We supply optics to data-centre operators who are moving their short links between racks to 400 Gb/s. We need our own QSFP-DD 400G SR8 optical transceiver, the plug-in module that joins a switch port to multimode fibre.

1. Volume: 100,000 a year. Case, latch, port and all other mechanical parts together: at most 6 dollars a module.
2. Link: eight lanes each way at 850 nm, 100 m over OM4.
3. Cage (QSFP-DD): body 18.35 x 8.5 mm, within 0.1. Stop face 10.1 mm from the tip and at least 48.2 mm behind the cage's mouth, in a recess at least 10.6 wide and 1.2 deep. The cage's two side tongues catch 29.6 mm before the stop face.
4. Host connector: card edge 16.42 wide, 1.0 thick, 76 contacts at 0.8 pitch, its upper face 2.25 mm below the label face.
5. Cable: MPO-16 plug with offset key; sleeve 12.4 x 7.7, ridges 9.54 across, neck 8.44, ferrule face 8.3 behind the catch. The module carries the guide pins. The plug presses with 10 N. 12-fibre plugs must be refused.
6. In front of the cage: metal up to 40 mm, everything up to 80 mm with the handle pulled, up to 15 mm high and 19 mm wide, as the neighbours allow.
7. Swapped by hand from the front, switch running, neighbours in place. Release at 30 N or less. The handle bears 50 N; the latch holds 125 N.
8. At most 12 W at 3.3 V, case at 0 to 70 °C. The host's heat sink rests on the face opposite the label; air passes the front.
9. A full switch must pass class A radiated emissions.
10. Mass up to 75 g.
11. The port arrives clean.

We have board assembly, die bonding, a clean room and a test floor. We buy from machine shops, moulders, stampers, foundries, glass and ceramic houses, extruders, platers, spring winders and rubber firms.

---

I measure x from the nose face towards the tip, y from the centre and z from the heat-sink face. The cage fixes the rear end and the cable fixes the front, so the design is about what lies between them.

First, the loads. The signal processor (DSP) takes 6.4 W, two laser drivers 0.45 W each, two amplifiers 0.35 W each and two laser arrays 0.06 W each: 8.1 W. With about 1 W lost in the core converter, and the controller and clock, I budget 10 W, or 10/3.3 = 3.0 A. The mechanical cases are 125 N on the latch, 50 N on the handle and 10 N from the cable's plug.

**Where light takes over from copper**

The simplest layout puts lasers and photodiodes right behind the port. The port's ferrule and its pin keeper end at x = 19.3, and the DSP, which belongs near the card edge, begins at 62.8. Each 53 Gb/s lane would then cross more than 40 mm of board. I put the optics beside the DSP instead, with 3.3 mm between driver and DSP, and let a fibre jumper cover the distance. It spans 31.7 mm and bows by 1.55 mm, which stores π²·1.55²/(4·31.7) = 0.19 mm of length for tolerance at a bend radius of about 30 mm.

The lasers shine straight up from the board, while the fibres lie along it. Standing the dies on edge would send the fast wires round a corner and leave the heat only a thin edge to escape by. So the dies lie flat, and a clear PPSU lens block turns the light at a 45° face. There are two blocks, one to send and one to receive, each with eight lenses in a row over the dies and eight before the fibres. A stamped spring clip holds each inner ferrule on the block's pins.

**Two ways out for the heat**

The DSP faces the heat-sink side. A 1 mm ceramic-filled silicone pad is squeezed to 0.78 mm against a step in the shell, and costs 6.4·0.00078/(7·156e-6) = 4.6 K. The optics can't use that side, because the lens blocks cover them. Their 1.7 W goes through filled vias to the other shell, across a sheet of 7.6 x 11.4 mm in a gap of 0.2 mm: 0.6 K. The converter's heat goes the same way at the front of the board, under fins that stand in the aisle's air.

Between the DSP's pad and the heat sink I want solid metal, 2.47 mm thick. A folded sheet case would need a separate block there. Milled aluminium would do it, but each shell has pockets, tracks and grooves from several sides, and 200,000 shells a year won't fit into 6 dollars a set. Zinc die casting gives all of it in one shot with side slides, and 75 g leaves room for its weight. Only the heat-sink face is skimmed, and six holes are drilled and tapped. Then copper and nickel go on, for contact along the seam. The shells part at z = 6.6 and close with six bought M1.4 x 5 screws.

**A latch that stays outside the shield**

A swinging bail lies close round the nose, where fingers can't get between neighbours. I choose a pull tab that reaches 34.5 mm beyond the nose face, on a slider with a 2 mm stroke.

The slider is one stamping of 0.3 mm half-hard stainless. Its two arms run in tracks along the body's sides, joined by a bridge that passes under the nose, so no moving part pierces the case. The cage's tongues drop into dips in the arms and stand before cast teeth at x = 54.2, two in each track. Each tooth takes 125/4 = 31 N: 31/(1.2·1.3) = 20 MPa in shear, and 31.25/(0.525·1.3) = 46 MPa on the face that the tongue touches.

Pulling brings ramps under the tongues. With the arms pressed through their 0.1 mm of play, the crests stand at y = 9.075 and the teeth's square faces end at 8.775, so the tongues clear by 0.3 mm. The track has a second pair of shoulders at x = 64. Humps at the arms' tails lift the tongues past those on the way out, with only 0.1 mm to spare. The tolerances of casting and strip must be summed against that before release, and the shoulders lowered if they use it up.

Two springs of 0.3 mm wire, 2 mm across with 15 active coils, push the slider home. Their rate is 70,000·0.3⁴/(8·1.7³·15) = 0.96 N/mm, so the pair gives 6 N at rest and 9.8 N pulled.

The tab is TPU, moulded over the arms' ends and keyed through six holes a side. At 50 N its straps carry 25/(2.4·1.8) = 5.8 MPa. The 0.7 mm jog in each arm sees 25·0.7/(6·0.3²/6) = 194 MPa in bending, well under the strip's yield. The bridge's legs then bear on the base with 25/(0.95·0.3) = 88 MPa, which zinc stands.

**The port**

The receptacle is unfilled PA6, because its two hooks must spread 0.52 mm a side over the plug's ridges. The keyway sits 1.3 mm off the middle, so a centred key meets solid plastic. The plug's 10 N passes through ferrule and keeper into a clip of conductive TPU, squeezed from 1.5 to about 1.25 mm. The clip alone would let the ferrule creep back, so a cast sill stops the keeper after 0.12 mm. Against radio leakage there are a gasket round the receptacle and four cords along parts of the seam, which the cover's board seat also laps. A TPE plug keeps dust out.

**Putting it together**

The port is built first, while the jumper's fibres lie together. The board is reflowed, dies are bonded, lens blocks aligned and glued, and inner ferrules clipped on. The optics' and converter's thin sheets go onto the board, the DSP's pad and two cushions into the base. Board and port are lowered together, the board onto two cast pins, and the TPU clip is pushed down behind the keeper. Then come cords, cover and screws. With the module turned over, the springs go into their pockets and the slider's arms spring over the base into their tracks. Label and dust plug are last.

**Against the brief**

- Cost: not costed, so the 6 dollars aren't shown; quotes for all mechanical parts must be added up before tooling is ordered. Casting, one-piece stamping and moulding without later work serve it.
- Link over 100 m: to be tested. The DSP's ball map and the converter's pin-out must be confirmed with their suppliers before boards are ordered.
- Cage: met. 18.35 x 8.5, with label and screw heads sunk; stop 10.1 from the tip and 48.8 behind the nose; recess 13.4 x 1.5; catch at 29.6.
- Card edge: outline met, 16.42 x 1.0 and 2.25 below the label face. The 76 contacts are still to be laid out.
- Cable: ferrule face 8.3 behind the catch, met. The 12.4 x 7.7 sleeve fits the port's 12.8 x 7.9. A centred key is refused. The keyway's width and side must be checked against TIA-604-18 before tooling.
- In front of the cage: met. With the tab pulled, metal about 37 mm and everything about 72 mm, 13.3 high, 18.35 wide and 18.45 with the latch's sideways play.
- Swap: met by hand; no tool, and no neighbour moves. The board still needs a hot-plug switch, and its inrush is to be tested.
- Release force: to be tested. The springs take 9.8 N of it; what the tongues add depends on the cage.
- Latch 125 N: met by the stresses above, 20 MPa in shear and 46 on the face, where cast zinc stands about 210 in either. Handle 50 N: the steel holds, at 194 MPa against a yield of about 760, and so does the zinc, at 88 against about 210; the TPU straps, which soften with heat, are to be tested at 70 °C.
- Power: 10 W budgeted, met on paper. The converter, controller and clock aren't in the model yet, only the converter's thermal sheet; they must be added, and the budget summed again, before boards are ordered.
- Temperature: not met at the top of my estimate, and the tightest point. I estimate the lasers' seats at 82 to 86 °C with the case at 70, and the dies are good to 85. Before release the laser arrays must be changed to a grade rated clear of 86 °C, which may cost more, and the 100 m link is to be tested with them hot, and also with the case at 0 °C. First samples must settle it. The model still has the laser arrays that are good only to 85 °C.
- Emissions: to be tested.
- Mass: met, 64 g.
- Clean port: to be tested on packed modules; the plug covers the mouth. The case isn't hermetic, so once the plug is out the dies rely on the lens blocks' glue line, and the mirrors and inner fibre ends only on clips and ferrules pressed on dry.

design.py (build123d, millimetres) builds the pieces and their assembly, and ends with product, the parts list, where each made piece names the folder of its shop programs. Its other words: bodies: what moves as one, the first standing still; joins: how the copies of a body hold; joints: a tree, each at 0 in the pose drawn; holds_by: the pair that keeps a setting, or hand, or load; stops: copies that meet at the end of a range; springs: their two ends; cables: drawn only; order: each copy with the way it comes from, and how far; show: about six seconds of the product at work; comes_out: pulls right out; part_of: the larger machine; limbs: a latch, tab or flap that bends as part of its piece; yearly: how many are made in a year; spec: the ratings, loads, sizes and flows of such a product; tools: tool points with their payload.

FILE: design.py
"""QSFP-DD 400GBASE-SR8 optical transceiver.

The module's own frame: x runs from the nose to the tip, y across, and z from the heat-sink face
to the label face."""
from functools import cache
from math import pi, sin

from build123d import *


# Faces in the cage: QSFP-DD module, long nose
WIDTH, HEIGHT, LENGTH, NOSE = 18.35, 8.5, 93.9, 35
SIDE = WIDTH / 2
STOP_X = LENGTH - 10.1  # QSFP-DD stop face; the connector's mouth stands 2.9 before it, clear of the shells' rear wall
SHOULDER_X = 64  # the shoulders behind the slider's scoops
# A QSFP-DD cage's tongues end 29.6 before the stop face, short of the scoops: there two teeth in each track are their catch
TOOTH_X, TOOTH_L = STOP_X - 29.6, 1.2
TOOTH_RUN_OFF, RUN_OFF = (0.7, 0.4), (0.35, 0.2)  # the broken edges of teeth and shoulders, over which the lifted tongues ride off
LEAD_IN = (0.6, 0.35)  # guard and lip find the cage's mouth
STOP_Y, STOP_DEPTH = (-5.5, 7.9), 1.5  # QSFP-DD recess for the cage's stop tab
CARD_W, CARD_T, CARD_EDGE = 16.42, 1.0, STOP_X + 8.4  # QSFP-DD card edge
BOARD_SEAT = HEIGHT - 2.25  # QSFP-DD card height; this face lies on the cover
BOARD_Z = BOARD_SEAT - CARD_T  # this face carries the DSP and the optics

# Shells
SEAM, REAR, CORNER = 6.6, 80.7, (1.2, 1.0)
NOSE_TOP, RAMP_X = 10, 28.7
NOSE_BOTTOM, NOSE_STEP = -3.3, 0.5
GUARD_T, GUARD_TIP_T, GUARD_RAMP, GUARD_KEY = 2.8, 2.2, (87, 88.2), (2.2, 0.8)
WINDOW, WINDOW_AT, NOTCH = (2, 1.8), (85.4, 6), (1.8, 0.7)
LIP_END, LIP_W = 86.4, 14.8
LIP_T = 0.65  # thick enough for zinc to fill
GROOVES, FIN_PITCH, FIN_H = 11, 1.6, 0.8
GROOVE_W = 1.0  # leaves fins of 0.6, the least that zinc fills
LAND = (4.2, 5.2)  # round each nose screw
LABEL, LABEL_X, LABEL_T, LABEL_SINK = (27.2, 15.8), 63.8, 0.1, 0.15
FLOOR, ROOF, ROOM_X, FRONT_HALF, REAR_HALF, WIDER_X = 0.8, 7.6, (22, 79.8), 6.7, 7.2, (57.5, 59.5)
DRAFT, CORE_DRAFT, ROOT_R, PLAY = 1, 2, 0.3, 0.1

# Screws
SCREW_D, SCREW_PITCH, SCREW_L, HEAD_D, HEAD_Z, BOSS_R = 1.4, 0.3, 5, 2.3, HEIGHT - 0.05, 1.4
SCREW_Y = 7.3
SCREW_PAIRS = [(15.4, 7.1), (46.9, SCREW_Y), (79.2, SCREW_Y)]
SCREWS = [(x, s * y) for x, y in SCREW_PAIRS for s in (1, -1)]
CLEAR_D, TAP_DRILL, TAP_DEPTH, DRILL_DEPTH = 1.5, 1.1, 3.7, 4.4

# Release slider; ARM_PATH is the middle of the strip: tab end, side, a dip before the teeth and a crest behind them, scoop, and the hump whose end turns back in
STRIP, STROKE, MID = 0.3, 2, HEIGHT / 2
ARM_H, TAIL_H, TAIL_L, ARM_Y, SCOOP_Y, ROOT_Y, HUMP_Y = 6, 2.6, 2.3, 8.95, 8.2, 8.25, SIDE - STRIP / 2
ARM_PATH = [(0.8, ROOT_Y), (8.6, ROOT_Y), (10.2, ARM_Y),
            *((TOOTH_X + dx, y) for dx, y in [(-5.6, ARM_Y), (-1.2, SCOOP_Y), (0.2, SCOOP_Y), (1.4, HUMP_Y)]),
            *((SHOULDER_X + dx, y) for dx, y in [(-7.2, HUMP_Y), (-2.6, SCOOP_Y), (0.15, SCOOP_Y), (0.9, HUMP_Y), (1.7, HUMP_Y), (2.05, 8.45)])]
ARM_RADII = [0.8, 0.8, 4, 4, 0.6, 0.6, 4, 8, STRIP, STRIP, STRIP]
WAIST_X, WAIST_H = (TOOTH_X - PLAY, TOOTH_X + TOOTH_L + STROKE + 2 * PLAY), 3.4  # the arm passes between the teeth
PADDLE_X, PADDLE_Z = 6.3, -2.3  # the steel reaches down into the line of the tab's straps
KEY_D, KEYS = 1.6, [(x, z) for x in (2.2, 4.9) for z in (-0.8, 2.5, 5.7)]  # holes that key the tab
BRIDGE_X, BRIDGE_Z = (24, 27), NOSE_BOTTOM + PLAY + STRIP / 2  # the bridge passes outside the base, and so outside the shield
CATCH_X, CATCH_W, CATCH_Z, PLATE_X, PLATE_W = 27.6, 1.4, -0.9, 19, 8.4  # its catches, and its plate over the springs
SPRING_D, SPRING_WIRE, SPRING_L, SPRING_FREE, SPRING_Y, SPRING_Z = 2, 0.3, 8.3, 11.4, 3, -1.85  # 6 N at rest, 10 N pulled

# Pull tab
TAB_X, ROOT_X, TAB_INNER = -34.5, (-0.1, 7.3), 7.35
NOTCH_X = ROOT_X[1] + 2 * PLAY
GRIP_X, GRIP_Z, GRIP_SINK, WAVE_X = (-32, -24.8), -0.6, 0.5, (-22.5, -20.5)
TAB_T = 2.4
RIB, RIB_PITCH, RIB_X, DOT_D, DOT_Y = (0.6, 8.8), 2, -28.6, 2, 5.7

# Optical port: MPO-16 adapter with an MT-16 ferrule
AXIS = (NOSE_TOP + NOSE_BOTTOM) / 2
PORT, GUIDE_GAP, FUNNEL = (12.8, 7.9), 5.1, (1.3, 0.75)
KEYWAY_W, KEY_Y = 1.5, 1.3  # MPO-16 (TIA-604-18) is keyed beside the middle, which shuts out 12- and 24-fibre plugs
FACE_X, HOOK_GAP, ARM_GAP, HOOK_T, HOOK_H = 10.5, 8.5, 9.7, 0.8, 2.9
HOOK_X, HOOK_R = FACE_X - 8.3, 0.5  # the middle of the hooks' 45 degree backs, and the radius at their roots
FERRULE, FERRULE_COLLAR, PIN_D, PIN_PITCH, FIBRE_PITCH = (6, 6.4, 2.5), (2, 7, 3), 0.55, 5.3, 0.25
FLANGE_X, FLANGE_H, GUIDE_X, GUIDE_W, SLEEVE = (FACE_X + 0.5, FACE_X + 2), 9.1, FACE_X - 6.3, 6.6, (8.4, 4.6)
KEEPER_X, KEEPER_T, PIN_NECK, PIN_OUT = FACE_X + FERRULE[0] + FERRULE_COLLAR[0], 0.8, 0.35, 2.2
BACKING_X, BACKING_T, BACKING_GAP, FIBRE_SLOT = KEEPER_X + KEEPER_T, 1.5, 1.2, 4.6
BACKING_W, BACKING_Z, BACKING_LEAD, SILL_GAP = 8.6, 0.1, (1.4, 0.45), 0.12

# Conductive gaskets round the port and along the seam; a cord is given by its middle x, y and its length
GASKET_T, GASKET_L, GASKET_GAP = 1.5, 1.5, 1.2
CORD_D, CORD_GROOVE, NOSE_CORD, REAR_CORD = 0.6, (0.7, 0.48), (31, 7.7, 28), (72, 8.2, 10)
CORD_Z = SEAM - CORD_GROOVE[1] + CORD_D / 2

# Dust plug: length, width, height
PLUG_FLANGE, PLUG_NECK, PLUG_KNOB = (2.4, 13.8, 9), (7.7, 7.3, 4.4), (2.8, 10.4, 6.4)
PLUG_FLARE = (0.85, 1.3)  # of the neck, at knob and flange
PLUG_STEM = (10, 8.3, GUIDE_GAP + 0.35)  # squeezed between the port's guides

# Board and optics
BOARD_X, RAIL, BOARD_PLAY = ROOM_X[0] + 0.5, 0.8, 0.15  # pads press the board onto the cover's rails; the base leaves play for its thickness
DOWEL_AT, DOWEL_D, DOWEL_HOLE = (37.3, 5.1), 1.25, 1.35  # two cast pins locate the board
BOSS_NOTCH = 3.4  # its notches clear the screw bosses; the rear pair centres the card, and is free lengthwise
DSP, DSP_X, DSP_WINDOW, CONVERTER_PAD, CONVERTER_X = (12, 13, 2), 68.8, (7, 10.2), (5, 5), 27.8
PAD_T, PAD_GAP, CUSHION, CUSHION_AT = 1, 0.78, (4, 3), (33.4, 5)
LENS, LENS_X, LENS_Y, LENS_PIN, LENS_PIN_Y, LENS_PIN_PLAY = (7.5, 5.4, 3.2), 54.2, 2.9, (0.8, 1.2), 1.8, 0.005
OPTICS_PAD, OPTICS_PAD_X, SHEET_T, SHEET_GAP = (7.6, 11.4), LENS_X + 3.3, 0.25, 0.2  # thin pads lie behind optics and converter
BEAM_X, BEAM_Z, LENS_ROOM, LENS_WINDOW, LENS_LEDGE = 2, BOARD_Z - AXIS, (5.7, 4.1), (2.3, 0.8), 0.5
INDEX, DIE_LENS, FIBRE_LENS = 1.64, (0.35, 0.035), (0.45, 0.026)  # refractive index at 850 nm; focal length and height of the lenses
ARRAY, DIE, DIE_X, INNER = (0.45, 0.95, 0.15), (2, 0.95, 0.25), 4.3, (4, 5, 2)
QUADS = (2 * FIBRE_PITCH, -2 * FIBRE_PITCH)  # two dies of four channels under each lens block
FIBRE_BOW = 1.55  # the jumper is 0.19 longer than its way and bows toward the floor, at R 30
CLIP_T, CLIP_R, CLIP_W, FORK_W, FORK_X = 0.2, 0.8, 4.8, 3, -3.2
CLIP_Z = LENS[2] + CLIP_T / 2  # the clip's back seats on the lens block
CLIP_PATH = [(-INNER[0] - 0.05, BEAM_Z - 0.4), (-INNER[0] - 0.9, CLIP_Z), (LENS[0] + 0.6, CLIP_Z), (LENS[0] - 0.35, 0.8)]

FROM_X = (Align.MIN, Align.CENTER, Align.CENTER)
ON_Z = (Align.CENTER, Align.CENTER, Align.MIN)


def oblong(x0, x1, width, y=0, r=0.4):
    """A rounded rectangle from x0 to x1, about y."""
    with BuildSketch() as plan:
        with Locations(((x0 + x1) / 2, y)):
            RectangleRounded(x1 - x0, width, r)
    return plan.sketch


def rise(plan, z0, z1, taper=0, mode=Mode.ADD, r=0):
    """Extrudes a plan from z0 to z1; a positive taper narrows it on the way, and r rounds its lowest edges."""
    solids = [Solid.extrude(Pos(Z=z0) * face, (0, 0, z1 - z0)) for face in plan.faces()]
    if taper:
        start = Plane((0, 0, z0), z_dir=(0, 0, z1 - z0))
        solids = [s.draft(s.faces() - s.faces().filter_by(Plane.XY), start, taper) for s in solids]
    if r:
        solids = [s.fillet(r, s.faces().sort_by(Axis.Z)[0].edges()) for s in solids]
    add(solids, mode=mode)


def pocket(plan, floor, draft=DRAFT, r=0):
    """A cored pocket that opens from its floor toward the seam."""
    rise(plan, floor, SEAM + (0.5 if floor < SEAM else -0.5), -draft, Mode.SUBTRACT, r)


def both_sides(x, y):
    return Locations((x, y), (x, -y))


def shell_plan(clear, boss, x0, x1):
    """The room inside the shells, less a clearance, round the screw bosses."""
    front, rear = FRONT_HALF - clear, REAR_HALF - clear
    with BuildSketch() as plan:
        Polygon((x0, 0), (x1, 0), (x1, rear), (WIDER_X[1], rear), (WIDER_X[0], front), (x0, front), align=None)
        mirror(about=Plane.XZ)
        with Locations(*SCREWS[2:]):
            Circle(boss, mode=Mode.SUBTRACT)
        fillet([v for v in plan.vertices() if abs(v.Y) > 1], 0.5)
    return plan.sketch


def card_neck(boss):
    """The way between the rear bosses, through which the card leaves the shells."""
    x, y = SCREW_PAIRS[2]
    with BuildSketch() as plan:
        with Locations((x + 1, 0)):
            Rectangle(3, 2 * y)
        with both_sides(x, y):
            Circle(boss, mode=Mode.SUBTRACT)
    return plan.sketch


def board_plan():
    x, notch = SCREW_PAIRS[2][0], BOSS_R + PLAY
    with BuildSketch() as plan:
        add(shell_plan(2 * PLAY, notch, BOARD_X, x + 1))
        add(card_neck(notch))
        add(oblong(x + BOSS_NOTCH / 2, CARD_EDGE, CARD_W, r=0.3))
        with both_sides(*SCREW_PAIRS[1]):
            Circle(BOSS_NOTCH / 2, mode=Mode.SUBTRACT)
        with both_sides(*SCREW_PAIRS[2]):
            SlotOverall(BOSS_NOTCH, 2 * notch, mode=Mode.SUBTRACT)
        with both_sides(*DOWEL_AT):
            Circle(DOWEL_HOLE / 2, mode=Mode.SUBTRACT)
    return plan.sketch


def plug_walls(outer):
    """Walls above and below the hooks, which funnel the MPO plug's nose in and guide it sideways."""
    inner, end = ARM_GAP / 2 + 0.05, FLANGE_X[0] + 0.2
    with BuildSketch() as plan:
        Polygon((GUIDE_X, inner + FUNNEL[1]), (GUIDE_X + FUNNEL[0], inner), (end, inner), (end, outer), (GUIDE_X, outer), align=None)
        mirror(about=Plane.XZ)
    return plan.sketch


@cache
def side_cuts():
    """What both shells give up on the +y side: the notch for the tab and the track for the slider's arm."""
    floor, deep, out = ARM_Y - STRIP / 2 - PLAY, SCOOP_Y - STRIP / 2 - PLAY, SIDE + 1
    front, jog, scoop = NOTCH_X, ROOT_Y - STRIP / 2 - PLAY, PLAY - STROKE
    with BuildPart() as cuts:
        with BuildSketch(Plane.XY.offset(MID)):
            Polygon((front, jog), (ARM_PATH[1][0] + 0.3, jog), (ARM_PATH[2][0] + 0.3, floor), (ARM_PATH[3][0] + scoop, floor),
                    (ARM_PATH[4][0] + scoop, deep), (SHOULDER_X, deep), (SHOULDER_X, SIDE - RUN_OFF[1]),
                    (SHOULDER_X + RUN_OFF[0], SIDE), (SHOULDER_X + RUN_OFF[0], out), (front, out), align=None)
        extrude(amount=ARM_H / 2 + PLAY, both=True)
        with Locations((SHOULDER_X, deep, MID)):
            Box(TAIL_L, out - deep, TAIL_H + 2 * PLAY, align=(Align.MIN, Align.MIN, Align.CENTER))
        # the teeth stay standing at the track's edges
        with BuildSketch() as tooth, Locations((TOOTH_X, 0)):
            Polygon((0, deep), (TOOTH_L, deep), (TOOTH_L, SIDE), (TOOTH_RUN_OFF[0], SIDE), (0, SIDE - TOOTH_RUN_OFF[1]), align=None)
        for s in (1, -1):
            rise(tooth.sketch, MID + s * (WAIST_H / 2 + PLAY), MID + s * ARM_H, mode=Mode.SUBTRACT)
        # the arm's jog comes in from below
        with BuildSketch(Plane.XY.offset(MID)):
            Polygon((front, jog), (ARM_PATH[1][0] + 0.3, jog), (ARM_PATH[2][0] + 0.3, floor), (ARM_PATH[2][0] + 0.3, out), (front, out), align=None)
        extrude(amount=-10)
        # below the track the nose is narrower, so that the arms pass it and spring only over the track's lip
        with Locations((front, floor, 0.2)):
            Box(NOSE - front, 2, 10, align=(Align.MIN, Align.MIN, Align.MAX))
        # the ends of the notch for the bridge's leg stop the slider
        with Locations((BRIDGE_X[1], floor, MID)):
            Box(BRIDGE_X[1] - BRIDGE_X[0] + STROKE, out - floor, 10, align=(Align.MAX, Align.MIN, Align.MAX))
        # a chamfer clears the bend between leg and bridge
        with BuildSketch(Plane.YZ.offset(BRIDGE_X[1])), Locations((floor, BRIDGE_Z + STRIP / 2 + PLAY)):
            Polygon((-STRIP, 0), (0, 0), (0, STRIP), align=None)
        extrude(amount=BRIDGE_X[0] - BRIDGE_X[1] - STROKE)
        with Locations((front, TAB_INNER - 1.5 * PLAY, AXIS)):
            Box(10, 3, 16, align=(Align.MAX, Align.MIN, Align.CENTER))
    return cuts.part


def shell_blank(profile):
    """A side profile over the full width, less the slider's tracks."""
    with BuildSketch(Plane.XZ) as side:
        Polygon(*profile, align=None)
    extrude(side.sketch, SIDE, both=True)
    add([side_cuts(), side_cuts().mirror(Plane.XZ)], mode=Mode.SUBTRACT)


def rear_corners():
    (dx, dy), y = CORNER, SIDE
    with BuildSketch() as plan:
        Polygon((REAR - 2 * dx, y + dy), (REAR + dx, y - 2 * dy), (REAR + dx, y + dy), align=None)
        mirror(about=Plane.XZ)
    return plan.sketch


@cache
def stop_recess():
    """The recess for the cage's stop, and the notch that runs from it to one side."""
    with BuildPart() as recess:
        rise(oblong(STOP_X, LENGTH + 1, STOP_Y[1] - STOP_Y[0], sum(STOP_Y) / 2), STOP_DEPTH, -1, -DRAFT)
        rise(oblong(STOP_X, STOP_X + NOTCH[0], 4, SIDE), NOTCH[1], -1, -DRAFT)
    return recess.part


@cache
def bridge_recess():
    """The recess for the slider's bridge in the outside of the nose, with a pocket for each spring"""
    floor, outside, end = BRIDGE_Z + STRIP / 2 + PLAY, NOSE_BOTTOM - 1, CATCH_X + STRIP + 2 * PLAY
    with BuildPart() as recess:
        rise(oblong(BRIDGE_X[0] - STROKE - PLAY, BRIDGE_X[1] + PLAY, WIDTH + 2), floor, outside, -DRAFT)
        rise(oblong(PLATE_X - STROKE - 2 * PLAY, end, PLATE_W + 4 * PLAY), floor, outside, -DRAFT)
        # a spring holds itself between its pocket's ends until the catch slips in behind it
        for y in (SPRING_Y, -SPRING_Y):
            rise(oblong(CATCH_X - SPRING_L, CATCH_X + PLAY, SPRING_D + PLAY, y, 0.1), SPRING_Z + SPRING_D / 2 + PLAY, outside, -DRAFT)
            rise(oblong(CATCH_X - 1, end - PLAY / 2, CATCH_W + 2 * PLAY, y, 0.1), SPRING_Z + SPRING_D / 2 + PLAY, outside, -DRAFT)
    return recess.part


def cord_groove(x, y, length):
    """The grooves for a pair of seam cords; nibs pinch the cords, so that they stay in."""
    with BuildSketch() as plan:
        add(oblong(x - length / 2 - 0.2, x + length / 2 + 0.2, CORD_GROOVE[0], y, 0.2))
        with Locations((x, y)), GridLocations(length / 2 - 1, CORD_GROOVE[0] + 0.8, 3, 2):
            Circle(0.5, mode=Mode.SUBTRACT)
        mirror(about=Plane.XZ)
    return plan.sketch


def gasket_seat():
    return oblong(FLANGE_X[0] + 0.5, FLANGE_X[1] + GASKET_L + 0.6, SLEEVE[0] + 2 * GASKET_GAP - 0.1)


def base_casting(stock=0):
    """The base before its holes, with stock on the heat-sink face."""
    cut, back, (lead, drop) = Mode.SUBTRACT, BACKING_X + BACKING_GAP, LEAD_IN
    with BuildPart() as base:
        shell_blank([(0, NOSE_BOTTOM), (RAMP_X, NOSE_BOTTOM), (NOSE, -NOSE_STEP), (NOSE, -stock), (LENGTH - lead * (1 + stock / drop), -stock),
                     (LENGTH, drop), (LENGTH, GUARD_TIP_T), (GUARD_RAMP[1], GUARD_TIP_T), (GUARD_RAMP[0], GUARD_T), (REAR + PLAY, GUARD_T),
                     (REAR, SEAM), (2 * PLAY, SEAM)])
        add(bridge_recess(), mode=cut)
        # guard plate over the card
        rise(rear_corners(), GUARD_T, SEAM + 1, -DRAFT, cut)
        add(stop_recess(), mode=cut)
        with BuildSketch():
            Polygon((LENGTH - GUARD_KEY[0], -SIDE), (LENGTH, -SIDE), (LENGTH, GUARD_KEY[1] - SIDE), align=None)
            with both_sides(*WINDOW_AT):
                RectangleRounded(*WINDOW, 0.3)
        extrude(amount=GUARD_T, both=True, mode=cut)
        # port, slot for the receptacle's flange, ferrule room and fibre way
        pocket(oblong(-1, FLANGE_X[1], PORT[0]), AXIS - PORT[1] / 2, r=ROOT_R)
        rise(plug_walls(PORT[0] / 2 + 0.3), AXIS - HOOK_H / 2 - 2 * PLAY, AXIS - PORT[1] / 2, -DRAFT)
        pocket(oblong(FLANGE_X[0], FLANGE_X[1] + PLAY, PORT[0], r=0.2), AXIS - FLANGE_H / 2 - PLAY / 2)
        pocket(oblong(FLANGE_X[0] + 0.2, FLANGE_X[1] - 0.1, PORT[0] + 1.4, r=0.3), AXIS - 1.2)  # room for the flange's gate mark
        pocket(gasket_seat(), AXIS - SLEEVE[1] / 2 - GASKET_GAP, r=ROOT_R)
        pocket(oblong(FLANGE_X[1], back, BACKING_W + 1), BACKING_Z, r=ROOT_R)
        pocket(oblong(back - 1, back + 3, FIBRE_SLOT + 0.4), AXIS - 0.8, CORE_DRAFT)
        # a sill between the backing clip's legs is the ferrule's hard stop
        rise(oblong(BACKING_X + SILL_GAP, back + 0.5, FIBRE_SLOT - 0.6, r=0.2), AXIS - 0.6, BACKING_Z, -DRAFT / 2)
        # room for the board, with a step under the DSP's pad
        room, step = shell_plan(0, BOSS_R, *ROOM_X), DSP_X - DSP[0] / 2 - 0.2
        rise(room, SEAM, FLOOR, CORE_DRAFT, cut, ROOT_R)
        rise(card_neck(BOSS_R), BOARD_Z - BOARD_PLAY, SEAM, 0, cut)
        rise(oblong(step, ROOM_X[1], 2 * REAR_HALF), BOARD_Z - DSP[2] - PAD_GAP, FLOOR, -CORE_DRAFT)
        # shelves for the cushions, and the board's two pins
        (x, y), width = DOWEL_AT, 2 * (FRONT_HALF - DOWEL_AT[1])
        for s in (1, -1):
            rise(oblong(CUSHION_AT[0] - CUSHION[0] / 2 - 0.4, x - 0.8, width + 0.6, s * (y + 0.3)), BOARD_Z - PAD_GAP, FLOOR, -CORE_DRAFT)
            rise(oblong(x - 1.3, x + 1.3, width, s * (y + 0.6)), BOARD_Z - BOARD_PLAY, FLOOR, -CORE_DRAFT)
        with BuildSketch(Plane.XY.offset(BOARD_Z - BOARD_PLAY)), both_sides(x, y):
            Circle(DOWEL_D / 2)
        extrude(amount=CARD_T, taper=DRAFT / 2)
        for place in (NOSE_CORD, REAR_CORD):
            pocket(cord_groove(*place), SEAM - CORD_GROOVE[1], 0)
    return base.part


def make_base():
    with BuildPart() as base:
        add(base_casting())
        with Locations(*[(x, y, SEAM) for x, y in SCREWS]):
            Hole(SCREW_D / 2, TAP_DEPTH)
            Hole(TAP_DRILL / 2, DRILL_DEPTH)
    return base.part

@cache
def cover_recesses():
    """The label's recess, the lip's lead-in and the sunk screw holes."""
    with BuildPart() as recesses:
        rise(oblong(LABEL_X - LABEL[0] / 2 - 0.2, LABEL_X + LABEL[0] / 2 + 0.2, LABEL[1] + 0.4, r=0.8), HEIGHT - LABEL_SINK, HEIGHT + 1)
        with BuildSketch(Plane.XZ), Locations((LIP_END, HEIGHT)):
            Polygon((-LEAD_IN[0], 0), (0, -LEAD_IN[1]), (0, 0), align=None)
        extrude(amount=LIP_W / 2, both=True)
        with BuildSketch(Plane.XZ):
            bore, rim = CLEAR_D / 2, HEAD_D / 2 + 0.05
            Polygon((0, SEAM), (bore, SEAM), (bore, HEAD_Z - 0.5), (rim, HEAD_Z - 0.05), (rim + 0.05, NOSE_TOP), (0, NOSE_TOP), align=None)
        hole = revolve(axis=Axis.Z, mode=Mode.PRIVATE)
        with Locations(*SCREWS):
            add(hole)
    return recesses.part


@cache
def board_rooms():
    """Where the cover stands clear of the board's parts: inside its rails, but for the thin pads' lands and a frame behind the DSP."""
    with BuildSketch() as plan:
        add(shell_plan(RAIL, BOSS_R + RAIL, BOARD_X + RAIL, ROOM_X[1]))
        with Locations((OPTICS_PAD_X, 0)):
            Rectangle(OPTICS_PAD[0], WIDTH, mode=Mode.SUBTRACT)
        with Locations((CONVERTER_X, 0)):
            RectangleRounded(*CONVERTER_PAD, 0.4, mode=Mode.SUBTRACT)
        # the frame is open to the rear, where the lanes run on this face
        with Locations((DSP_X - 1.5, 0)):
            Rectangle(DSP[0] - 4, WIDTH, mode=Mode.SUBTRACT)
        with Locations((DSP_X + 0.3, 0)):
            RectangleRounded(*DSP_WINDOW, 0.4)
    return plan.sketch


@cache
def make_cover():
    cut, port_roof = Mode.SUBTRACT, AXIS + PORT[1] / 2
    with BuildPart() as cover:
        shell_blank([(PLAY / 2, SEAM), (REAR, SEAM), (REAR, HEIGHT), (NOSE, HEIGHT), (RAMP_X, NOSE_TOP), (PLAY / 2, NOSE_TOP), (0, HEIGHT)])
        rise(rear_corners(), SEAM, HEIGHT, 0, cut)
        rise(oblong(REAR - 1, LIP_END, LIP_W, r=0.1), HEIGHT - LIP_T, HEIGHT)
        # fins
        with BuildSketch() as grooves:
            with Locations((NOSE / 2 - 1, 0)), GridLocations(0, FIN_PITCH, 1, GROOVES):
                Rectangle(NOSE, GROOVE_W)
            with both_sides(SCREW_PAIRS[0][0], SIDE - LAND[1] / 2):
                Rectangle(*LAND, mode=cut)
            with both_sides(0, TAB_INNER):
                Rectangle(2 * NOTCH_X, GROOVE_W)
        rise(grooves.sketch, NOSE_TOP, NOSE_TOP - FIN_H, 5, cut)
        # roof and walls of the port, slot for the flange
        pocket(oblong(-1, FLANGE_X[1], PORT[0] + 0.25), port_roof)
        rise(plug_walls(PORT[0] / 2 + 0.3), SEAM, port_roof, -DRAFT)
        rise(plug_walls(PORT[0] / 2 - PLAY), AXIS + HOOK_H / 2 + 2 * PLAY, SEAM, 0)
        rise(oblong(FLANGE_X[0], FLANGE_X[1] + PLAY, PORT[0] + 0.2, r=0.2), AXIS + FLANGE_H / 2 + PLAY / 2, AXIS, -DRAFT / 2, cut)
        pocket(gasket_seat(), AXIS + SLEEVE[1] / 2 + GASKET_GAP)
        # the board's seat laps the seam and backs the DSP; a tongue closes the card's slot
        rise(shell_plan(PLAY, BOSS_R + PLAY, ROOM_X[0] + PLAY, ROOM_X[1]), BOARD_SEAT, SEAM)
        rise(oblong(ROOM_X[1] - 0.5, REAR, 2 * (SCREW_Y - BOSS_R - PLAY), r=0.2), BOARD_SEAT, SEAM)
        rise(board_rooms(), BOARD_SEAT, ROOF, CORE_DRAFT, cut)
        for x, (length, width) in ((OPTICS_PAD_X, OPTICS_PAD), (CONVERTER_X, CONVERTER_PAD)):
            rise(oblong(x - length / 2 - 1, x + length / 2 + 1, width + 2 * PLAY), BOARD_SEAT, BOARD_SEAT + SHEET_GAP, 0, cut)
        add(cover_recesses(), mode=cut)
    return cover.part


def make_screw():
    with BuildPart() as screw:
        with BuildSketch(Plane.XZ):
            r, head = SCREW_D / 2, HEAD_D / 2
            Polygon((0, 0), (0, -SCREW_L), (r, -SCREW_L), (r, -0.55), (head, -0.1), (head, 0), align=None)
        revolve(axis=Axis.Z)
        with BuildSketch(Plane.XZ):
            Polygon((-0.8, 0), (-0.2, -0.7), (0.2, -0.7), (0.8, 0), align=None)
        slot = extrude(amount=0.17, both=True, mode=Mode.PRIVATE)
        with PolarLocations(0, 2, start_angle=30, angular_range=180):
            add(slot, mode=Mode.SUBTRACT)
    return screw.part


def make_label():
    with BuildPart() as label:
        with BuildSketch():
            RectangleRounded(*LABEL, 0.6)
        extrude(amount=LABEL_T)
    return label.part


def strip(path, radii, thickness, plane=Plane.XY):
    """The edge view of a bent strip, from its middle line and the inner radii."""
    with BuildSketch(plane) as edge:
        with BuildLine():
            FilletPolyline(*path, radius=[r + thickness / 2 for r in radii])
        trace(line_width=thickness)
    return edge.sketch


@cache
def make_slider():
    with BuildPart() as slider:
        extrude(strip(ARM_PATH, ARM_RADII, STRIP, Plane.XY.offset(MID)), ARM_H / 2, both=True)
        with Locations((PADDLE_X, ROOT_Y, MID)):
            Box(PADDLE_X - ARM_PATH[0][0], STRIP, MID - PADDLE_Z, align=(Align.MAX, Align.CENTER, Align.MAX))
        with BuildSketch(Plane.XZ.offset(-SIDE - 0.5)):
            with Locations((SHOULDER_X - PLAY, MID)):
                Rectangle(5, ARM_H, align=FROM_X[:2])
                Rectangle(5, TAIL_H, align=FROM_X[:2], mode=Mode.SUBTRACT)
            with Locations((sum(WAIST_X) / 2, MID)), GridLocations(0, ARM_H, 1, 2):
                RectangleRounded(WAIST_X[1] - WAIST_X[0], ARM_H - WAIST_H, STRIP / 2)
            with Locations(*KEYS):
                Circle(KEY_D / 2)
        extrude(amount=2.5, mode=Mode.SUBTRACT)
        bridge = strip([(0, BRIDGE_Z), (ARM_Y, BRIDGE_Z), (ARM_Y, MID)], [STRIP], STRIP, Plane.YZ.offset(BRIDGE_X[0]))
        extrude(bridge, BRIDGE_X[1] - BRIDGE_X[0], dir=(1, 0, 0))
        with Locations((PLATE_X, 0, BRIDGE_Z)):
            Box(BRIDGE_X[0] - PLATE_X, PLATE_W, STRIP, align=FROM_X)
        x = CATCH_X + STRIP / 2
        catch = strip([(BRIDGE_X[1], BRIDGE_Z), (x, BRIDGE_Z), (x, CATCH_Z)], [STRIP], STRIP, Plane.XZ.offset(-SPRING_Y))
        extrude(catch, CATCH_W / 2, both=True)
        mirror(about=Plane.XZ)
    return slider.part


def tab_underside():
    """The tab's hidden face, from the grip to the root."""
    return [(TAB_X - 1, GRIP_Z - TAB_T), (WAVE_X[0], GRIP_Z - TAB_T), (WAVE_X[1], NOSE_BOTTOM), (ROOT_X[1] - 0.1, NOSE_BOTTOM)]


def tab_moulding():
    arm, web = NOSE_BOTTOM + TAB_T, GRIP_Z - GRIP_SINK
    with BuildPart() as tab:
        with BuildSketch(Plane.XZ):
            with BuildLine():
                under = FilletPolyline(*tab_underside(), radius=6)
                over = FilletPolyline((TAB_X - 1, GRIP_Z), (WAVE_X[0], GRIP_Z), (WAVE_X[1], arm), (-11, arm), radius=4.5)
                blend = TangentArc(over @ 1, (ROOT_X[0], 1.5), tangent=(1, 0))
                Polyline(blend @ 1, (ROOT_X[0] + 0.1, NOSE_TOP), (ROOT_X[1] - 0.1, NOSE_TOP), (ROOT_X[1], MID), under @ 1)
                Line(under @ 0, over @ 0)
            make_face()
        extrude(amount=SIDE, both=True)
        rise(oblong(TAB_X, 20, WIDTH, r=2), NOSE_BOTTOM, NOSE_TOP, 0.5, Mode.INTERSECT)
        rise(oblong(GRIP_X[1], 20, 2 * TAB_INNER, r=1.5), NOSE_BOTTOM, NOSE_TOP, -0.5, Mode.SUBTRACT)
        # finger hollow with three ribs and two dots
        rise(oblong(GRIP_X[0], GRIP_X[1] + 3, 2 * TAB_INNER - 0.1, r=1.8), web, GRIP_Z + 1, -5, Mode.SUBTRACT)
        with BuildSketch(Plane.XY.offset(web)):
            with Locations((RIB_X, 0)), GridLocations(RIB_PITCH, 0, 3, 1):
                SlotOverall(RIB[1], RIB[0], rotation=90)
        extrude(amount=0.3, taper=15)
        with Locations((RIB_X, DOT_Y, web), (RIB_X, -DOT_Y, web)):
            Cylinder(DOT_D / 2, 0.3, mode=Mode.SUBTRACT)
    return tab.part


def make_pull_tab():
    with BuildPart() as tab:
        add(tab_moulding())
        add(make_slider(), mode=Mode.SUBTRACT)
    return tab.part


def make_spring():
    with BuildPart() as spring:
        Cylinder(SPRING_D / 2, SPRING_L, align=ON_Z)
        Hole(SPRING_D / 2 - SPRING_WIRE)
    return spring.part


def drafted(plan, height, taper=DRAFT):
    """Extrudes a plan both ways from the parting at z = 0."""
    for z in (height / 2, -height / 2):
        rise(plan, 0, z, taper)


@cache
def receptacle_cores():
    """The way for the plug's nose, with its offset keyway and their funnels, and the ferrule's window."""
    def funnel(half):
        mouth, throat = half + FUNNEL[1], half + PLAY / 2
        Polygon((-4, 0), (FLANGE_X[0], 0), (FLANGE_X[0], half), (GUIDE_X + FUNNEL[0], throat), (GUIDE_X, mouth), (-4, mouth + PLAY), align=None)
        mirror(about=Plane.XZ)

    with BuildPart() as way:
        with BuildSketch(Plane.XZ):
            funnel(GUIDE_GAP / 2)
        extrude(amount=GUIDE_W / 2 + PLAY, both=True)
        with BuildSketch(Plane.XY.shift_origin((0, KEY_Y, 0))):
            funnel(KEYWAY_W / 2)
        extrude(amount=-PORT[1] / 2)
    with BuildPart() as window:
        with BuildSketch(Plane.YZ.offset(FLANGE_X[0])):
            Rectangle(FERRULE[1] + 1.5 * PLAY, FERRULE[2] + 1.5 * PLAY)
        extrude(amount=12, taper=-0.5)
    return way.part, window.part


@cache
def make_receptacle():
    inner, outer, barb = ARM_GAP / 2, ARM_GAP / 2 + HOOK_T, (ARM_GAP - HOOK_GAP) / 2
    tip, crest, root = HOOK_X - 1.8, HOOK_X - barb / 2, FLANGE_X[0] + 0.05
    with BuildPart() as receptacle:
        drafted(oblong(*FLANGE_X, PORT[0] - PLAY, r=0.2), FLANGE_H, 0.5)
        drafted(oblong(FLANGE_X[0] + 0.5, FACE_X + FERRULE[0], SLEEVE[0], r=0.3), SLEEVE[1], 0.5)
        drafted(oblong(GUIDE_X, FLANGE_X[0] + 0.5, GUIDE_W, r=0.3), PORT[1] - PLAY, 0.5)
        add(receptacle_cores(), mode=Mode.SUBTRACT)
        # the plug's sleeve locks the hooks; once it is drawn back, their sloped backs let the plug go
        with BuildSketch() as hooks:
            Polygon((root + 0.5, inner), (root + 0.5, outer), (tip, outer), (tip, inner + 0.1),
                    (crest - 0.3, inner - barb), (crest, inner - barb), (crest + barb, inner), align=None)
            with Locations((root, inner + HOOK_T / 2)):
                Rectangle(0.5, HOOK_T + 2 * HOOK_R + PLAY, align=FROM_X[:2])
            fillet(hooks.vertices().group_by(Axis.X)[-2].sort_by(Axis.Y)[1:3], HOOK_R)
            mirror(about=Plane.XZ)
        extrude(amount=HOOK_H / 2, both=True)
    return receptacle.part


def make_port_gasket():
    with BuildPart() as gasket:
        with BuildSketch():
            RectangleRounded(SLEEVE[0] + 2 * GASKET_T, SLEEVE[1] + 2 * GASKET_T, 0.8)
        extrude(amount=GASKET_L)
        fillet(gasket.edges().filter_by(Plane.XY), 0.6)
        Box(*SLEEVE, GASKET_L, align=ON_Z, mode=Mode.SUBTRACT)
    return gasket.part


def cord(length):
    with BuildPart() as rubber:
        Cylinder(CORD_D / 2, length, rotation=(0, 90, 0))
    return rubber.part


def make_nose_gasket():
    return cord(NOSE_CORD[2])


def make_seam_gasket():
    return cord(REAR_CORD[2])


def pin_holes(pitch, d):
    with Locations(Plane.YZ), GridLocations(pitch, 0, 2, 1):
        Hole(d / 2)


def make_port_ferrule():
    with BuildPart() as ferrule:
        Box(*FERRULE, align=FROM_X)
        with Locations((FERRULE[0], 0)):
            Box(*FERRULE_COLLAR, align=FROM_X)
        pin_holes(PIN_PITCH, PIN_D)
    return ferrule.part


def make_guide_pin():
    with BuildPart() as pin:
        Cylinder(PIN_D / 2, BACKING_X - FACE_X + PIN_OUT, align=ON_Z)
        chamfer(pin.edges().sort_by(Axis.Z)[-1], 0.15)
        with BuildSketch(Plane.XY.offset(KEEPER_T / 2)):
            Circle(PIN_D)
            Circle(PIN_NECK / 2, mode=Mode.SUBTRACT)
        extrude(amount=KEEPER_T / 2, mode=Mode.SUBTRACT)
    return pin.part


def make_pin_keeper():
    with BuildPart() as keeper:
        Box(KEEPER_T, *FERRULE_COLLAR[1:], align=FROM_X)
        with Locations((0, 0, 1)):
            Box(KEEPER_T, 16 * FIBRE_PITCH + 0.2, 3, align=FROM_X, mode=Mode.SUBTRACT)
        with Locations(Plane.YZ.offset(KEEPER_T)), GridLocations(PIN_PITCH, 0, 2, 1):
            CounterBoreHole(PIN_NECK / 2, PIN_D / 2, KEEPER_T / 2)
    return keeper.part


def make_backing_clip():
    with BuildPart() as clip:
        with BuildSketch():
            RectangleRounded(BACKING_W, SEAM - BACKING_Z, 0.5)
            with Locations((0, -2)):
                RectangleRounded(FIBRE_SLOT, 5, 0.4, mode=Mode.SUBTRACT)
        extrude(amount=BACKING_T)
        # the legs' ends wedge in behind the keeper
        with BuildSketch(Plane.YZ), Locations(((BACKING_Z - SEAM) / 2, 0)):
            Polygon((0, 0), (BACKING_LEAD[0], 0), (0, BACKING_LEAD[1]), align=None)
        extrude(amount=BACKING_W, both=True, mode=Mode.SUBTRACT)
    return clip.part


@cache
def plug_cores():
    """The hollow that clears the guide pins, and the hollow in the grip."""
    with BuildPart() as stem:
        with BuildSketch(Plane.YZ.offset(0.5)):
            RectangleRounded(PIN_PITCH + 0.7, 2.6, 0.6)
        extrude(amount=PLUG_STEM[0] + 5, taper=-DRAFT)
    with BuildPart() as grip:
        with BuildSketch(Plane.YZ.offset(-PLUG_FLANGE[0] + 0.5)):
            RectangleRounded(4.4, 1.8, 0.6)
        extrude(amount=-17, taper=-DRAFT)
    return stem.part, grip.part


def waist(plane, width):
    """The plug's neck in one view: it flares into knob and flange."""
    x1 = -PLUG_FLANGE[0]
    x0, half = x1 - PLUG_NECK[0], width / 2
    with BuildSketch(plane) as neck:
        with BuildLine():
            side = FilletPolyline((x0 - 0.3, half + PLUG_FLARE[0]), (x0 + 1, half), (x1 - 1, half), (x1 + 0.3, half + PLUG_FLARE[1]), radius=3)
            Polyline(side @ 1, (x1 + 0.3, 0), (x0 - 0.3, 0), side @ 0)
        make_face()
        mirror(about=Plane.XZ)
    return neck.sketch


@cache
def make_dust_plug():
    knob = -PLUG_FLANGE[0] - PLUG_NECK[0]
    with BuildPart() as plug:
        drafted(waist(Plane.XY, PLUG_NECK[1]), PLUG_FLANGE[2])
        extrude(waist(Plane.XZ, PLUG_NECK[2]), PLUG_FLANGE[1], both=True, mode=Mode.INTERSECT)
        drafted(oblong(-PLUG_FLANGE[0], 0, PLUG_FLANGE[1], r=0.3), PLUG_FLANGE[2])
        drafted(oblong(knob - PLUG_KNOB[0], knob, PLUG_KNOB[1]), PLUG_KNOB[2])
        drafted(oblong(-1, PLUG_STEM[0], PLUG_STEM[1]), PLUG_STEM[2])
        chamfer(plug.edges().filter_by(Axis.Y).group_by(Axis.X)[-2], 0.3)
        add(plug_cores(), mode=Mode.SUBTRACT)
    return plug.part


def make_board():
    with BuildPart() as board:
        extrude(board_plan(), CARD_T)
    return board.part


def make_chip(size):
    with BuildPart() as chip:
        Box(*size, align=ON_Z)
    return chip.part


def pad(size, thickness=PAD_T):
    with BuildPart() as sheet:
        with BuildSketch():
            RectangleRounded(size[0], size[1], 0.8)
        extrude(amount=thickness)
    return sheet.part


def make_dsp_pad():
    return pad(DSP)


def make_converter_pad():
    return pad(CONVERTER_PAD, SHEET_T)


def make_optics_pad():
    return pad(OPTICS_PAD, SHEET_T)


def make_board_cushion():
    return pad(CUSHION)


def lens_row(foci, focus):
    """Eight lenses whose foci lie in the given plane."""
    radius = focus * (INDEX - 1)
    with BuildPart() as row:
        with Locations(foci.offset(focus + radius)), GridLocations(FIBRE_PITCH, 0, 8, 1):
            Sphere(radius, rotation=(0, 90, 90))
    add(row.part)


@cache
def make_lens_block():
    length, width, height = LENS
    notch, fibre_ends = BEAM_Z - 0.3, Plane.YZ.shift_origin((0, 0, BEAM_Z))
    with BuildPart() as lens:
        # the clip rides down the slope at the rear and catches under the ledge
        with BuildSketch(Plane.XZ):
            Polygon((0, 0), (length - LENS_LEDGE, 0), (length - LENS_LEDGE, BEAM_Z), (length, BEAM_Z),
                    (length - 0.05, BEAM_Z + 0.3), (length - 0.9, height), (0, height), align=None)
        extrude(amount=width / 2, both=True)
        # one row of lenses over the dies and one before the fibres; between them the light runs parallel
        rise(oblong(0.7, 0.7 + LENS_ROOM[0], LENS_ROOM[1]), 0, ARRAY[2] + sum(DIE_LENS), CORE_DRAFT, Mode.SUBTRACT)
        lens_row(Plane((BEAM_X, 0, ARRAY[2]), x_dir=(0, 1, 0), z_dir=(0, 0, 1)), DIE_LENS[0])
        with BuildSketch(fibre_ends):
            RectangleRounded(*LENS_WINDOW, 0.2)
        extrude(amount=sum(FIBRE_LENS), taper=CORE_DRAFT, mode=Mode.SUBTRACT)
        lens_row(fibre_ends, FIBRE_LENS[0])
        # the 45 degree mirror
        with BuildSketch(Plane.XZ):
            Polygon((BEAM_X + BEAM_Z - height, height), (BEAM_X + BEAM_Z - notch, notch), (length - 2, notch), (length - 1.9, height), align=None)
        extrude(amount=1.5, both=True, mode=Mode.SUBTRACT)
        # a round pin locates the ferrule, and a diamond pin keeps it from turning
        with BuildSketch(fibre_ends), GridLocations(2 * LENS_PIN_Y, 0, 2, 1):
            Circle((LENS_PIN[0] - LENS_PIN_PLAY) / 2)
        extrude(amount=-LENS_PIN[1])
        chamfer(lens.edges().group_by(Axis.X)[0], 0.1)
        with BuildSketch(fibre_ends), Locations((LENS_PIN_Y, 0)):
            Rectangle(1, 1)
            Polygon((0.3, 0), (0, 0.55), (-0.3, 0), (0, -0.55), align=None, mode=Mode.SUBTRACT)
        extrude(amount=-LENS_PIN[1], mode=Mode.SUBTRACT)
    return lens.part


def make_inner_ferrule():
    with BuildPart() as ferrule:
        Box(*INNER, align=(Align.MAX, Align.CENTER, Align.CENTER))
        pin_holes(2 * LENS_PIN_Y, LENS_PIN[0])
    return ferrule.part


def make_ferrule_clip():
    with BuildPart() as clip:
        extrude(strip(CLIP_PATH, [CLIP_R] * 2, CLIP_T, Plane.XZ), CLIP_W / 2, both=True)
        # the fork straddles the fibres, and its root lies above the ferrule
        with Locations((FORK_X, 0)):
            Box(3, FORK_W, 10, align=(Align.MAX, Align.CENTER, Align.CENTER), mode=Mode.SUBTRACT)
    return clip.part


POSE = Pos(0, 0, SIDE) * Rot(90, 0, 0)
PORT_AT = POSE * Pos(0, 0, AXIS)
ON_BOARD = POSE * Pos(0, 0, BOARD_Z) * Rot(180, 0, 0)
ENGINES = [ON_BOARD * Pos(LENS_X, s * LENS_Y) for s in (1, -1)]  # transmit, receive
ACROSS = Location(Plane.YZ)

if __name__ == "__main__":
    screw, spring, pin, cushion = make_screw(), make_spring(), make_guide_pin(), make_board_cushion()
    nose_cord, rear_cord = make_nose_gasket(), make_seam_gasket()
    array, die, inner, clip = make_chip(ARRAY), make_chip(DIE), make_inner_ferrule(), make_ferrule_clip()
    assembly = Compound(children=[
        POSE * make_base(),  # Base-1
        POSE * make_cover(),  # Cover-1
        *[POSE * Pos(x, y, HEAD_Z) * screw for x, y in SCREWS],  # Screw
        POSE * Pos(LABEL_X, 0, HEIGHT - LABEL_SINK) * make_label(),  # Label-1
        POSE * make_slider(),  # Latch slider-1
        POSE * make_pull_tab(),  # Pull tab-1
        *[POSE * Pos(CATCH_X - SPRING_L, s * SPRING_Y, SPRING_Z) * ACROSS * spring for s in (1, -1)],  # Return spring
        PORT_AT * make_receptacle(),  # MPO receptacle-1
        PORT_AT * Pos(FLANGE_X[1], 0) * ACROSS * make_port_gasket(),  # Port gasket-1
        PORT_AT * Pos(FACE_X, 0) * make_port_ferrule(),  # Port ferrule-1
        *[PORT_AT * Pos(BACKING_X, s * PIN_PITCH / 2) * Rot(0, -90, 0) * pin for s in (1, -1)],  # Guide pin
        PORT_AT * Pos(KEEPER_X, 0) * make_pin_keeper(),  # Pin keeper-1
        PORT_AT * Pos(BACKING_X, 0) * ACROSS * make_backing_clip(),  # Backing clip-1
        PORT_AT * make_dust_plug(),  # Dust plug-1
        *[POSE * Pos(NOSE_CORD[0], s * NOSE_CORD[1], CORD_Z) * nose_cord for s in (1, -1)],  # Nose gasket
        *[POSE * Pos(REAR_CORD[0], s * REAR_CORD[1], CORD_Z) * rear_cord for s in (1, -1)],  # Seam gasket
        ON_BOARD * Pos(0, 0, -CARD_T) * make_board(),  # Circuit board-1
        ON_BOARD * Pos(DSP_X, 0) * make_chip(DSP),  # DSP-1
        ON_BOARD * Pos(DSP_X, 0, DSP[2] + PAD_GAP - PAD_T) * make_dsp_pad(),  # DSP thermal pad-1
        ON_BOARD * Pos(CONVERTER_X, 0, -CARD_T - SHEET_T) * make_converter_pad(),  # Converter thermal pad-1
        ON_BOARD * Pos(OPTICS_PAD_X, 0, -CARD_T - SHEET_T) * make_optics_pad(),  # Optics thermal pad-1
        *[ON_BOARD * Pos(CUSHION_AT[0], s * CUSHION_AT[1], PAD_GAP - PAD_T) * cushion for s in (1, -1)],  # Board cushion
        *[ENGINES[0] * Pos(BEAM_X, y) * array for y in QUADS],  # Laser array
        *[ENGINES[0] * Pos(DIE_X, y) * die for y in QUADS],  # Laser driver
        *[ENGINES[1] * Pos(BEAM_X, y) * array for y in QUADS],
        *[ENGINES[1] * Pos(DIE_X, y) * die for y in QUADS],  # Amplifier
        *[place * make_lens_block() for place in ENGINES],  # Lens block
        *[place * Pos(0, 0, BEAM_Z) * inner for place in ENGINES],  # Inner ferrule
        *[place * clip for place in ENGINES],  # Ferrule clip
    ])


def made(folder, material, finish, **more):
    return {"folder": folder, "material": material, "finish": finish, **more}


def bought(name, material, finish, **more):
    return {"bought": name, "material": material, "finish": finish, **more}


def at(x, y, z):
    return list((POSE * Pos(x, y, z)).position)


def copies(name, count):
    return [f"{name}-{k + 1}" for k in range(count)]


def fibre(y0, y1):
    """A fibre's way from the port ferrule to an inner ferrule: a step sideways, and a bow that takes up the jumper's tolerance."""
    span, step = LENS_X - INNER[0] - KEEPER_X, y1 - y0
    return [["module", at(KEEPER_X + span * t, y0 + step * t * t * (3 - 2 * t), AXIS - FIBRE_BOW * sin(pi * t) ** 2),
             [1, FIBRE_BOW * pi * sin(2 * pi * t) / span, 6 * step * t * (1 - t) / span]] for t in (0, 0.25, 0.5, 0.75, 1)]


OUT, LABEL_SIDE, SINK_SIDE = [-1, 0, 0], [0, -1, 0], [0, 1, 0]
DIES = [c for name in ("Laser array", "Laser driver", "Photodiode array", "Amplifier") for c in copies(name, 2)]
PIN_CLAMP = "MT-16 pin clamp: a keeper with two guide pins of 0.55"
THREAD = [{"male": True, "d": SCREW_D, "pitch": SCREW_PITCH, "from": [0, 0, -0.6], "to": [0, 0, -SCREW_L]}]

product = {
    "name": "QSFP-DD 400G SR8 optical transceiver",
    "yearly": 100000,
    "part_of": "network switch",
    "pieces": {
        "Base": made("base", "zinc", "nickel"),
        "Cover": made("cover", "zinc", "nickel"),
        "Screw": bought("countersunk cross-recess screw M1.4x5 with locking patch", "stainless steel 304", "stainless steel", grams=0.06, threads=THREAD),
        "Label": made("label", "PET", "white plastic"),
        "Latch slider": made("latch_slider", "stainless steel 304", "stainless steel", flexible=True),  # half-hard strip
        "Pull tab": made("pull_tab", "TPU", "#ebc78a plastic"),  # Shore 60 D
        "Return spring": made("return_spring", "stainless steel 304", "stainless steel"),
        "MPO receptacle": made("mpo_receptacle", "PA6 V0", "black plastic"),
        "Port gasket": made("port_gasket", "silicone", "grey rubber"),  # filled with nickel-graphite to conduct
        "Port ferrule": bought("MT-16 ferrule of the fibre jumper, polished", "PPS-GF40", "dark grey plastic", grams=0.25),
        "Guide pin": bought(PIN_CLAMP, "stainless steel 304", "stainless steel", grams=0.02),
        "Pin keeper": bought(PIN_CLAMP, "stainless steel 304", "stainless steel", grams=0.08),
        "Backing clip": made("backing_clip", "TPU", "black plastic"),  # filled with carbon to conduct
        "Dust plug": made("dust_plug", "TPE", "black plastic"),
        "Nose gasket": made("nose_gasket", "silicone", "grey rubber"),  # filled with nickel-graphite to conduct
        "Seam gasket": made("seam_gasket", "silicone", "grey rubber"),  # filled with nickel-graphite to conduct
        "Circuit board": made("circuit_board", "FR4", "green"),  # low-loss laminate, built up with laser vias
        "DSP": bought("PAM4 DSP, 8 lanes, BGA 13 x 12, 0.8 V 6.4 W", "silicon", "nickel", grams=0.9),
        "DSP thermal pad": made("dsp_pad", "silicone", "#9fb4cc rubber"),  # filled with ceramic, 7 W/m K
        # the two thin pads are phase-change sheet, 7 W/m K, which flows and keeps no force
        "Converter thermal pad": made("converter_pad", "silicone", "#9fb4cc rubber"),
        "Optics thermal pad": made("optics_pad", "silicone", "#9fb4cc rubber"),
        "Board cushion": made("board_cushion", "silicone", "grey rubber"),
        "Laser array": bought("VCSEL array die 4 x 850 nm, 0.06 W", "gallium arsenide", "gold"),
        "Laser driver": bought("VCSEL driver die 4 x 53 Gb/s with address pad, 3.3 V 0.45 W", "silicon", "dark grey plastic", grams=0.001),
        "Photodiode array": bought("PIN photodiode array die 4 x 850 nm", "gallium arsenide", "gold"),
        "Amplifier": bought("transimpedance amplifier die 4 x 53 Gb/s with address pad, 3.3 V 0.35 W", "silicon", "dark grey plastic", grams=0.001),
        "Lens block": made("lens_block", "PPSU", "clear"),
        "Inner ferrule": bought("8-fibre lens ferrule 4 x 5 x 2 of the fibre jumper, polished", "PPS-GF40", "dark grey plastic", grams=0.07),
        "Ferrule clip": made("ferrule_clip", "stainless spring steel 301", "stainless steel", flexible=True),
    },
    "bodies": {"module": ["Base-1"], "latch": ["Latch slider-1", "Pull tab-1"], "plug": ["Dust plug-1"]},
    "joins": [
        ["Pull tab-1", "Latch slider-1", "overmould"],
        ["Label-1", "Cover-1", "glue"],
        ["DSP-1", "Circuit board-1", "solder"],
        *[[part, "Circuit board-1", "glue"] for part in DIES + copies("Lens block", 2)],
        ["DSP thermal pad-1", "Base-1", "glue"], ["Converter thermal pad-1", "Circuit board-1", "glue"], ["Optics thermal pad-1", "Circuit board-1", "glue"],
        *[[cushion, "Base-1", "glue"] for cushion in copies("Board cushion", 2)],
        *[[f"Ferrule clip-{k}", f"Lens block-{k}", "snap"] for k in (1, 2)],
    ],
    "joints": [
        {"name": "release", "type": "slide", "on": "module", "moves": "latch", "at": at(BRIDGE_X[0], 0, MID), "axis": OUT, "range": [0, STROKE]},
        {"name": "unplug", "type": "slide", "on": "module", "moves": "plug", "at": at(0, 0, AXIS), "axis": OUT, "range": [0, PLUG_STEM[0] + 1],
         "comes_out": True, "holds_by": ["Dust plug-1", "MPO receptacle-1"]},
    ],
    # the hooks spread over the ridges of the user's MPO plug
    "limbs": [{"name": f"hook {k}", "of": "MPO receptacle-1", "box": [[0, min(s * 4, s * 6), -2], [FLANGE_X[0] - PLAY, max(s * 4, s * 6), 2]],
               "at": at(FLANGE_X[0] - PLAY, s * (ARM_GAP + HOOK_T) / 2, AXIS), "axis": [0, s, 0], "range": [0, 3.5]} for k, s in ((1, 1), (2, -1))],
    "stops": [{"joint": "release", "at": end, "between": ["Latch slider-1", "Base-1"]} for end in (0, STROKE)],
    "springs": [{"copy": f"Return spring-{k}", "from": ["module", at(CATCH_X - SPRING_L, y, SPRING_Z)], "to": ["latch", at(CATCH_X, y, SPRING_Z)]}
                for k, y in ((1, SPRING_Y), (2, -SPRING_Y))],
    # sixteen bend-insensitive OM4 fibres: eight from the lasers
    "cables": [{"d": FIBRE_PITCH - 0.01, "finish": "aqua plastic", "through": fibre(s * (k + 0.5) * FIBRE_PITCH, s * (LENS_Y + (k - 3.5) * FIBRE_PITCH))}
               for s in (1, -1) for k in range(8)],
    "order": [
        # the jumper's port end is built up first, while its fibres still lie together
        {"group": "port", "steps": [
            {"put": ["MPO receptacle-1"]},
            {"put": ["Port gasket-1"], "from": [1, 0, 0], "travel": 8},
            {"put": ["Port ferrule-1"], "from": [1, 0, 0], "travel": 10},
            {"put": ["Pin keeper-1", *copies("Guide pin", 2)], "from": [1, 0, 0], "travel": 14}]},
        {"group": "engine", "steps": [
            {"put": ["Circuit board-1"]},
            {"put": ["DSP-1"], "from": SINK_SIDE, "travel": 6},
            *[{"put": DIES[k::2], "from": SINK_SIDE, "travel": 6} for k in (0, 1)],
            {"put": copies("Lens block", 2), "from": SINK_SIDE, "travel": 8},
            {"put": copies("Inner ferrule", 2), "from": OUT, "travel": 10},
            {"put": copies("Ferrule clip", 2), "from": SINK_SIDE, "travel": 8},  # the fork is hooked behind the ferrule, then the back is pressed home
            {"put": ["Optics thermal pad-1", "Converter thermal pad-1"], "from": LABEL_SIDE, "travel": 5}]},
        {"group": "latch", "steps": [{"put": ["Latch slider-1"]}, {"put": ["Pull tab-1"], "from": OUT, "travel": 10}]},
        {"put": ["Base-1"]},
        {"put": ["DSP thermal pad-1", *copies("Board cushion", 2)], "from": LABEL_SIDE, "travel": 10},
        {"put": ["@engine", "@port"], "from": LABEL_SIDE, "travel": 14},  # the fibres tie the two together
        {"put": ["Backing clip-1"], "from": LABEL_SIDE, "travel": 12},
        {"put": copies("Nose gasket", 2) + copies("Seam gasket", 2), "from": LABEL_SIDE, "travel": 6},
        {"put": ["Cover-1"], "from": LABEL_SIDE, "travel": 12},
        {"put": copies("Screw", 6), "from": LABEL_SIDE, "travel": 10},
        {"put": copies("Return spring", 2), "from": SINK_SIDE, "travel": 6},
        {"put": ["@latch"], "from": SINK_SIDE, "travel": 16},  # the arms are sprung apart over the base, and drop into their tracks
        {"put": ["Label-1"], "from": LABEL_SIDE, "travel": 6},
        {"put": ["Dust plug-1"], "from": OUT, "travel": 12},
    ],
    "show": [
        {"move": {"unplug": PLUG_STEM[0] + 1}, "seconds": 1.5},
        {"move": {"release": STROKE}, "seconds": 1},
        {"move": {"release": 0}, "seconds": 0.5},
        {"move": {"release": STROKE}, "seconds": 1},
        {"move": {"release": 0}, "seconds": 0.5},
        {"move": {"unplug": 0}, "seconds": 1.5},
    ],
    "spec": {
        "size": [LENGTH - TAB_X, WIDTH, NOSE_TOP - NOSE_BOTTOM], "grams": 64, "volts": 3.3, "watts": 10,
        "mates": [["Base-1", "QSFP-DD module"], ["MPO receptacle-1", "MPO adapter"]],
        "swap": {"pull": OUT, "grip": "Pull tab-1", "release": "release", "tools": False},
        "work": [{"drive": "release", "by": "finger", "out": "release", "travel": STROKE, "newtons": 15}],  # the arms lift the cage's two tongues
        "loads": [{"on": "Pull tab-1", "newtons": 50, "way": OUT, "at": at(RIB_X, 0, GRIP_Z - GRIP_SINK)}],
    },
}
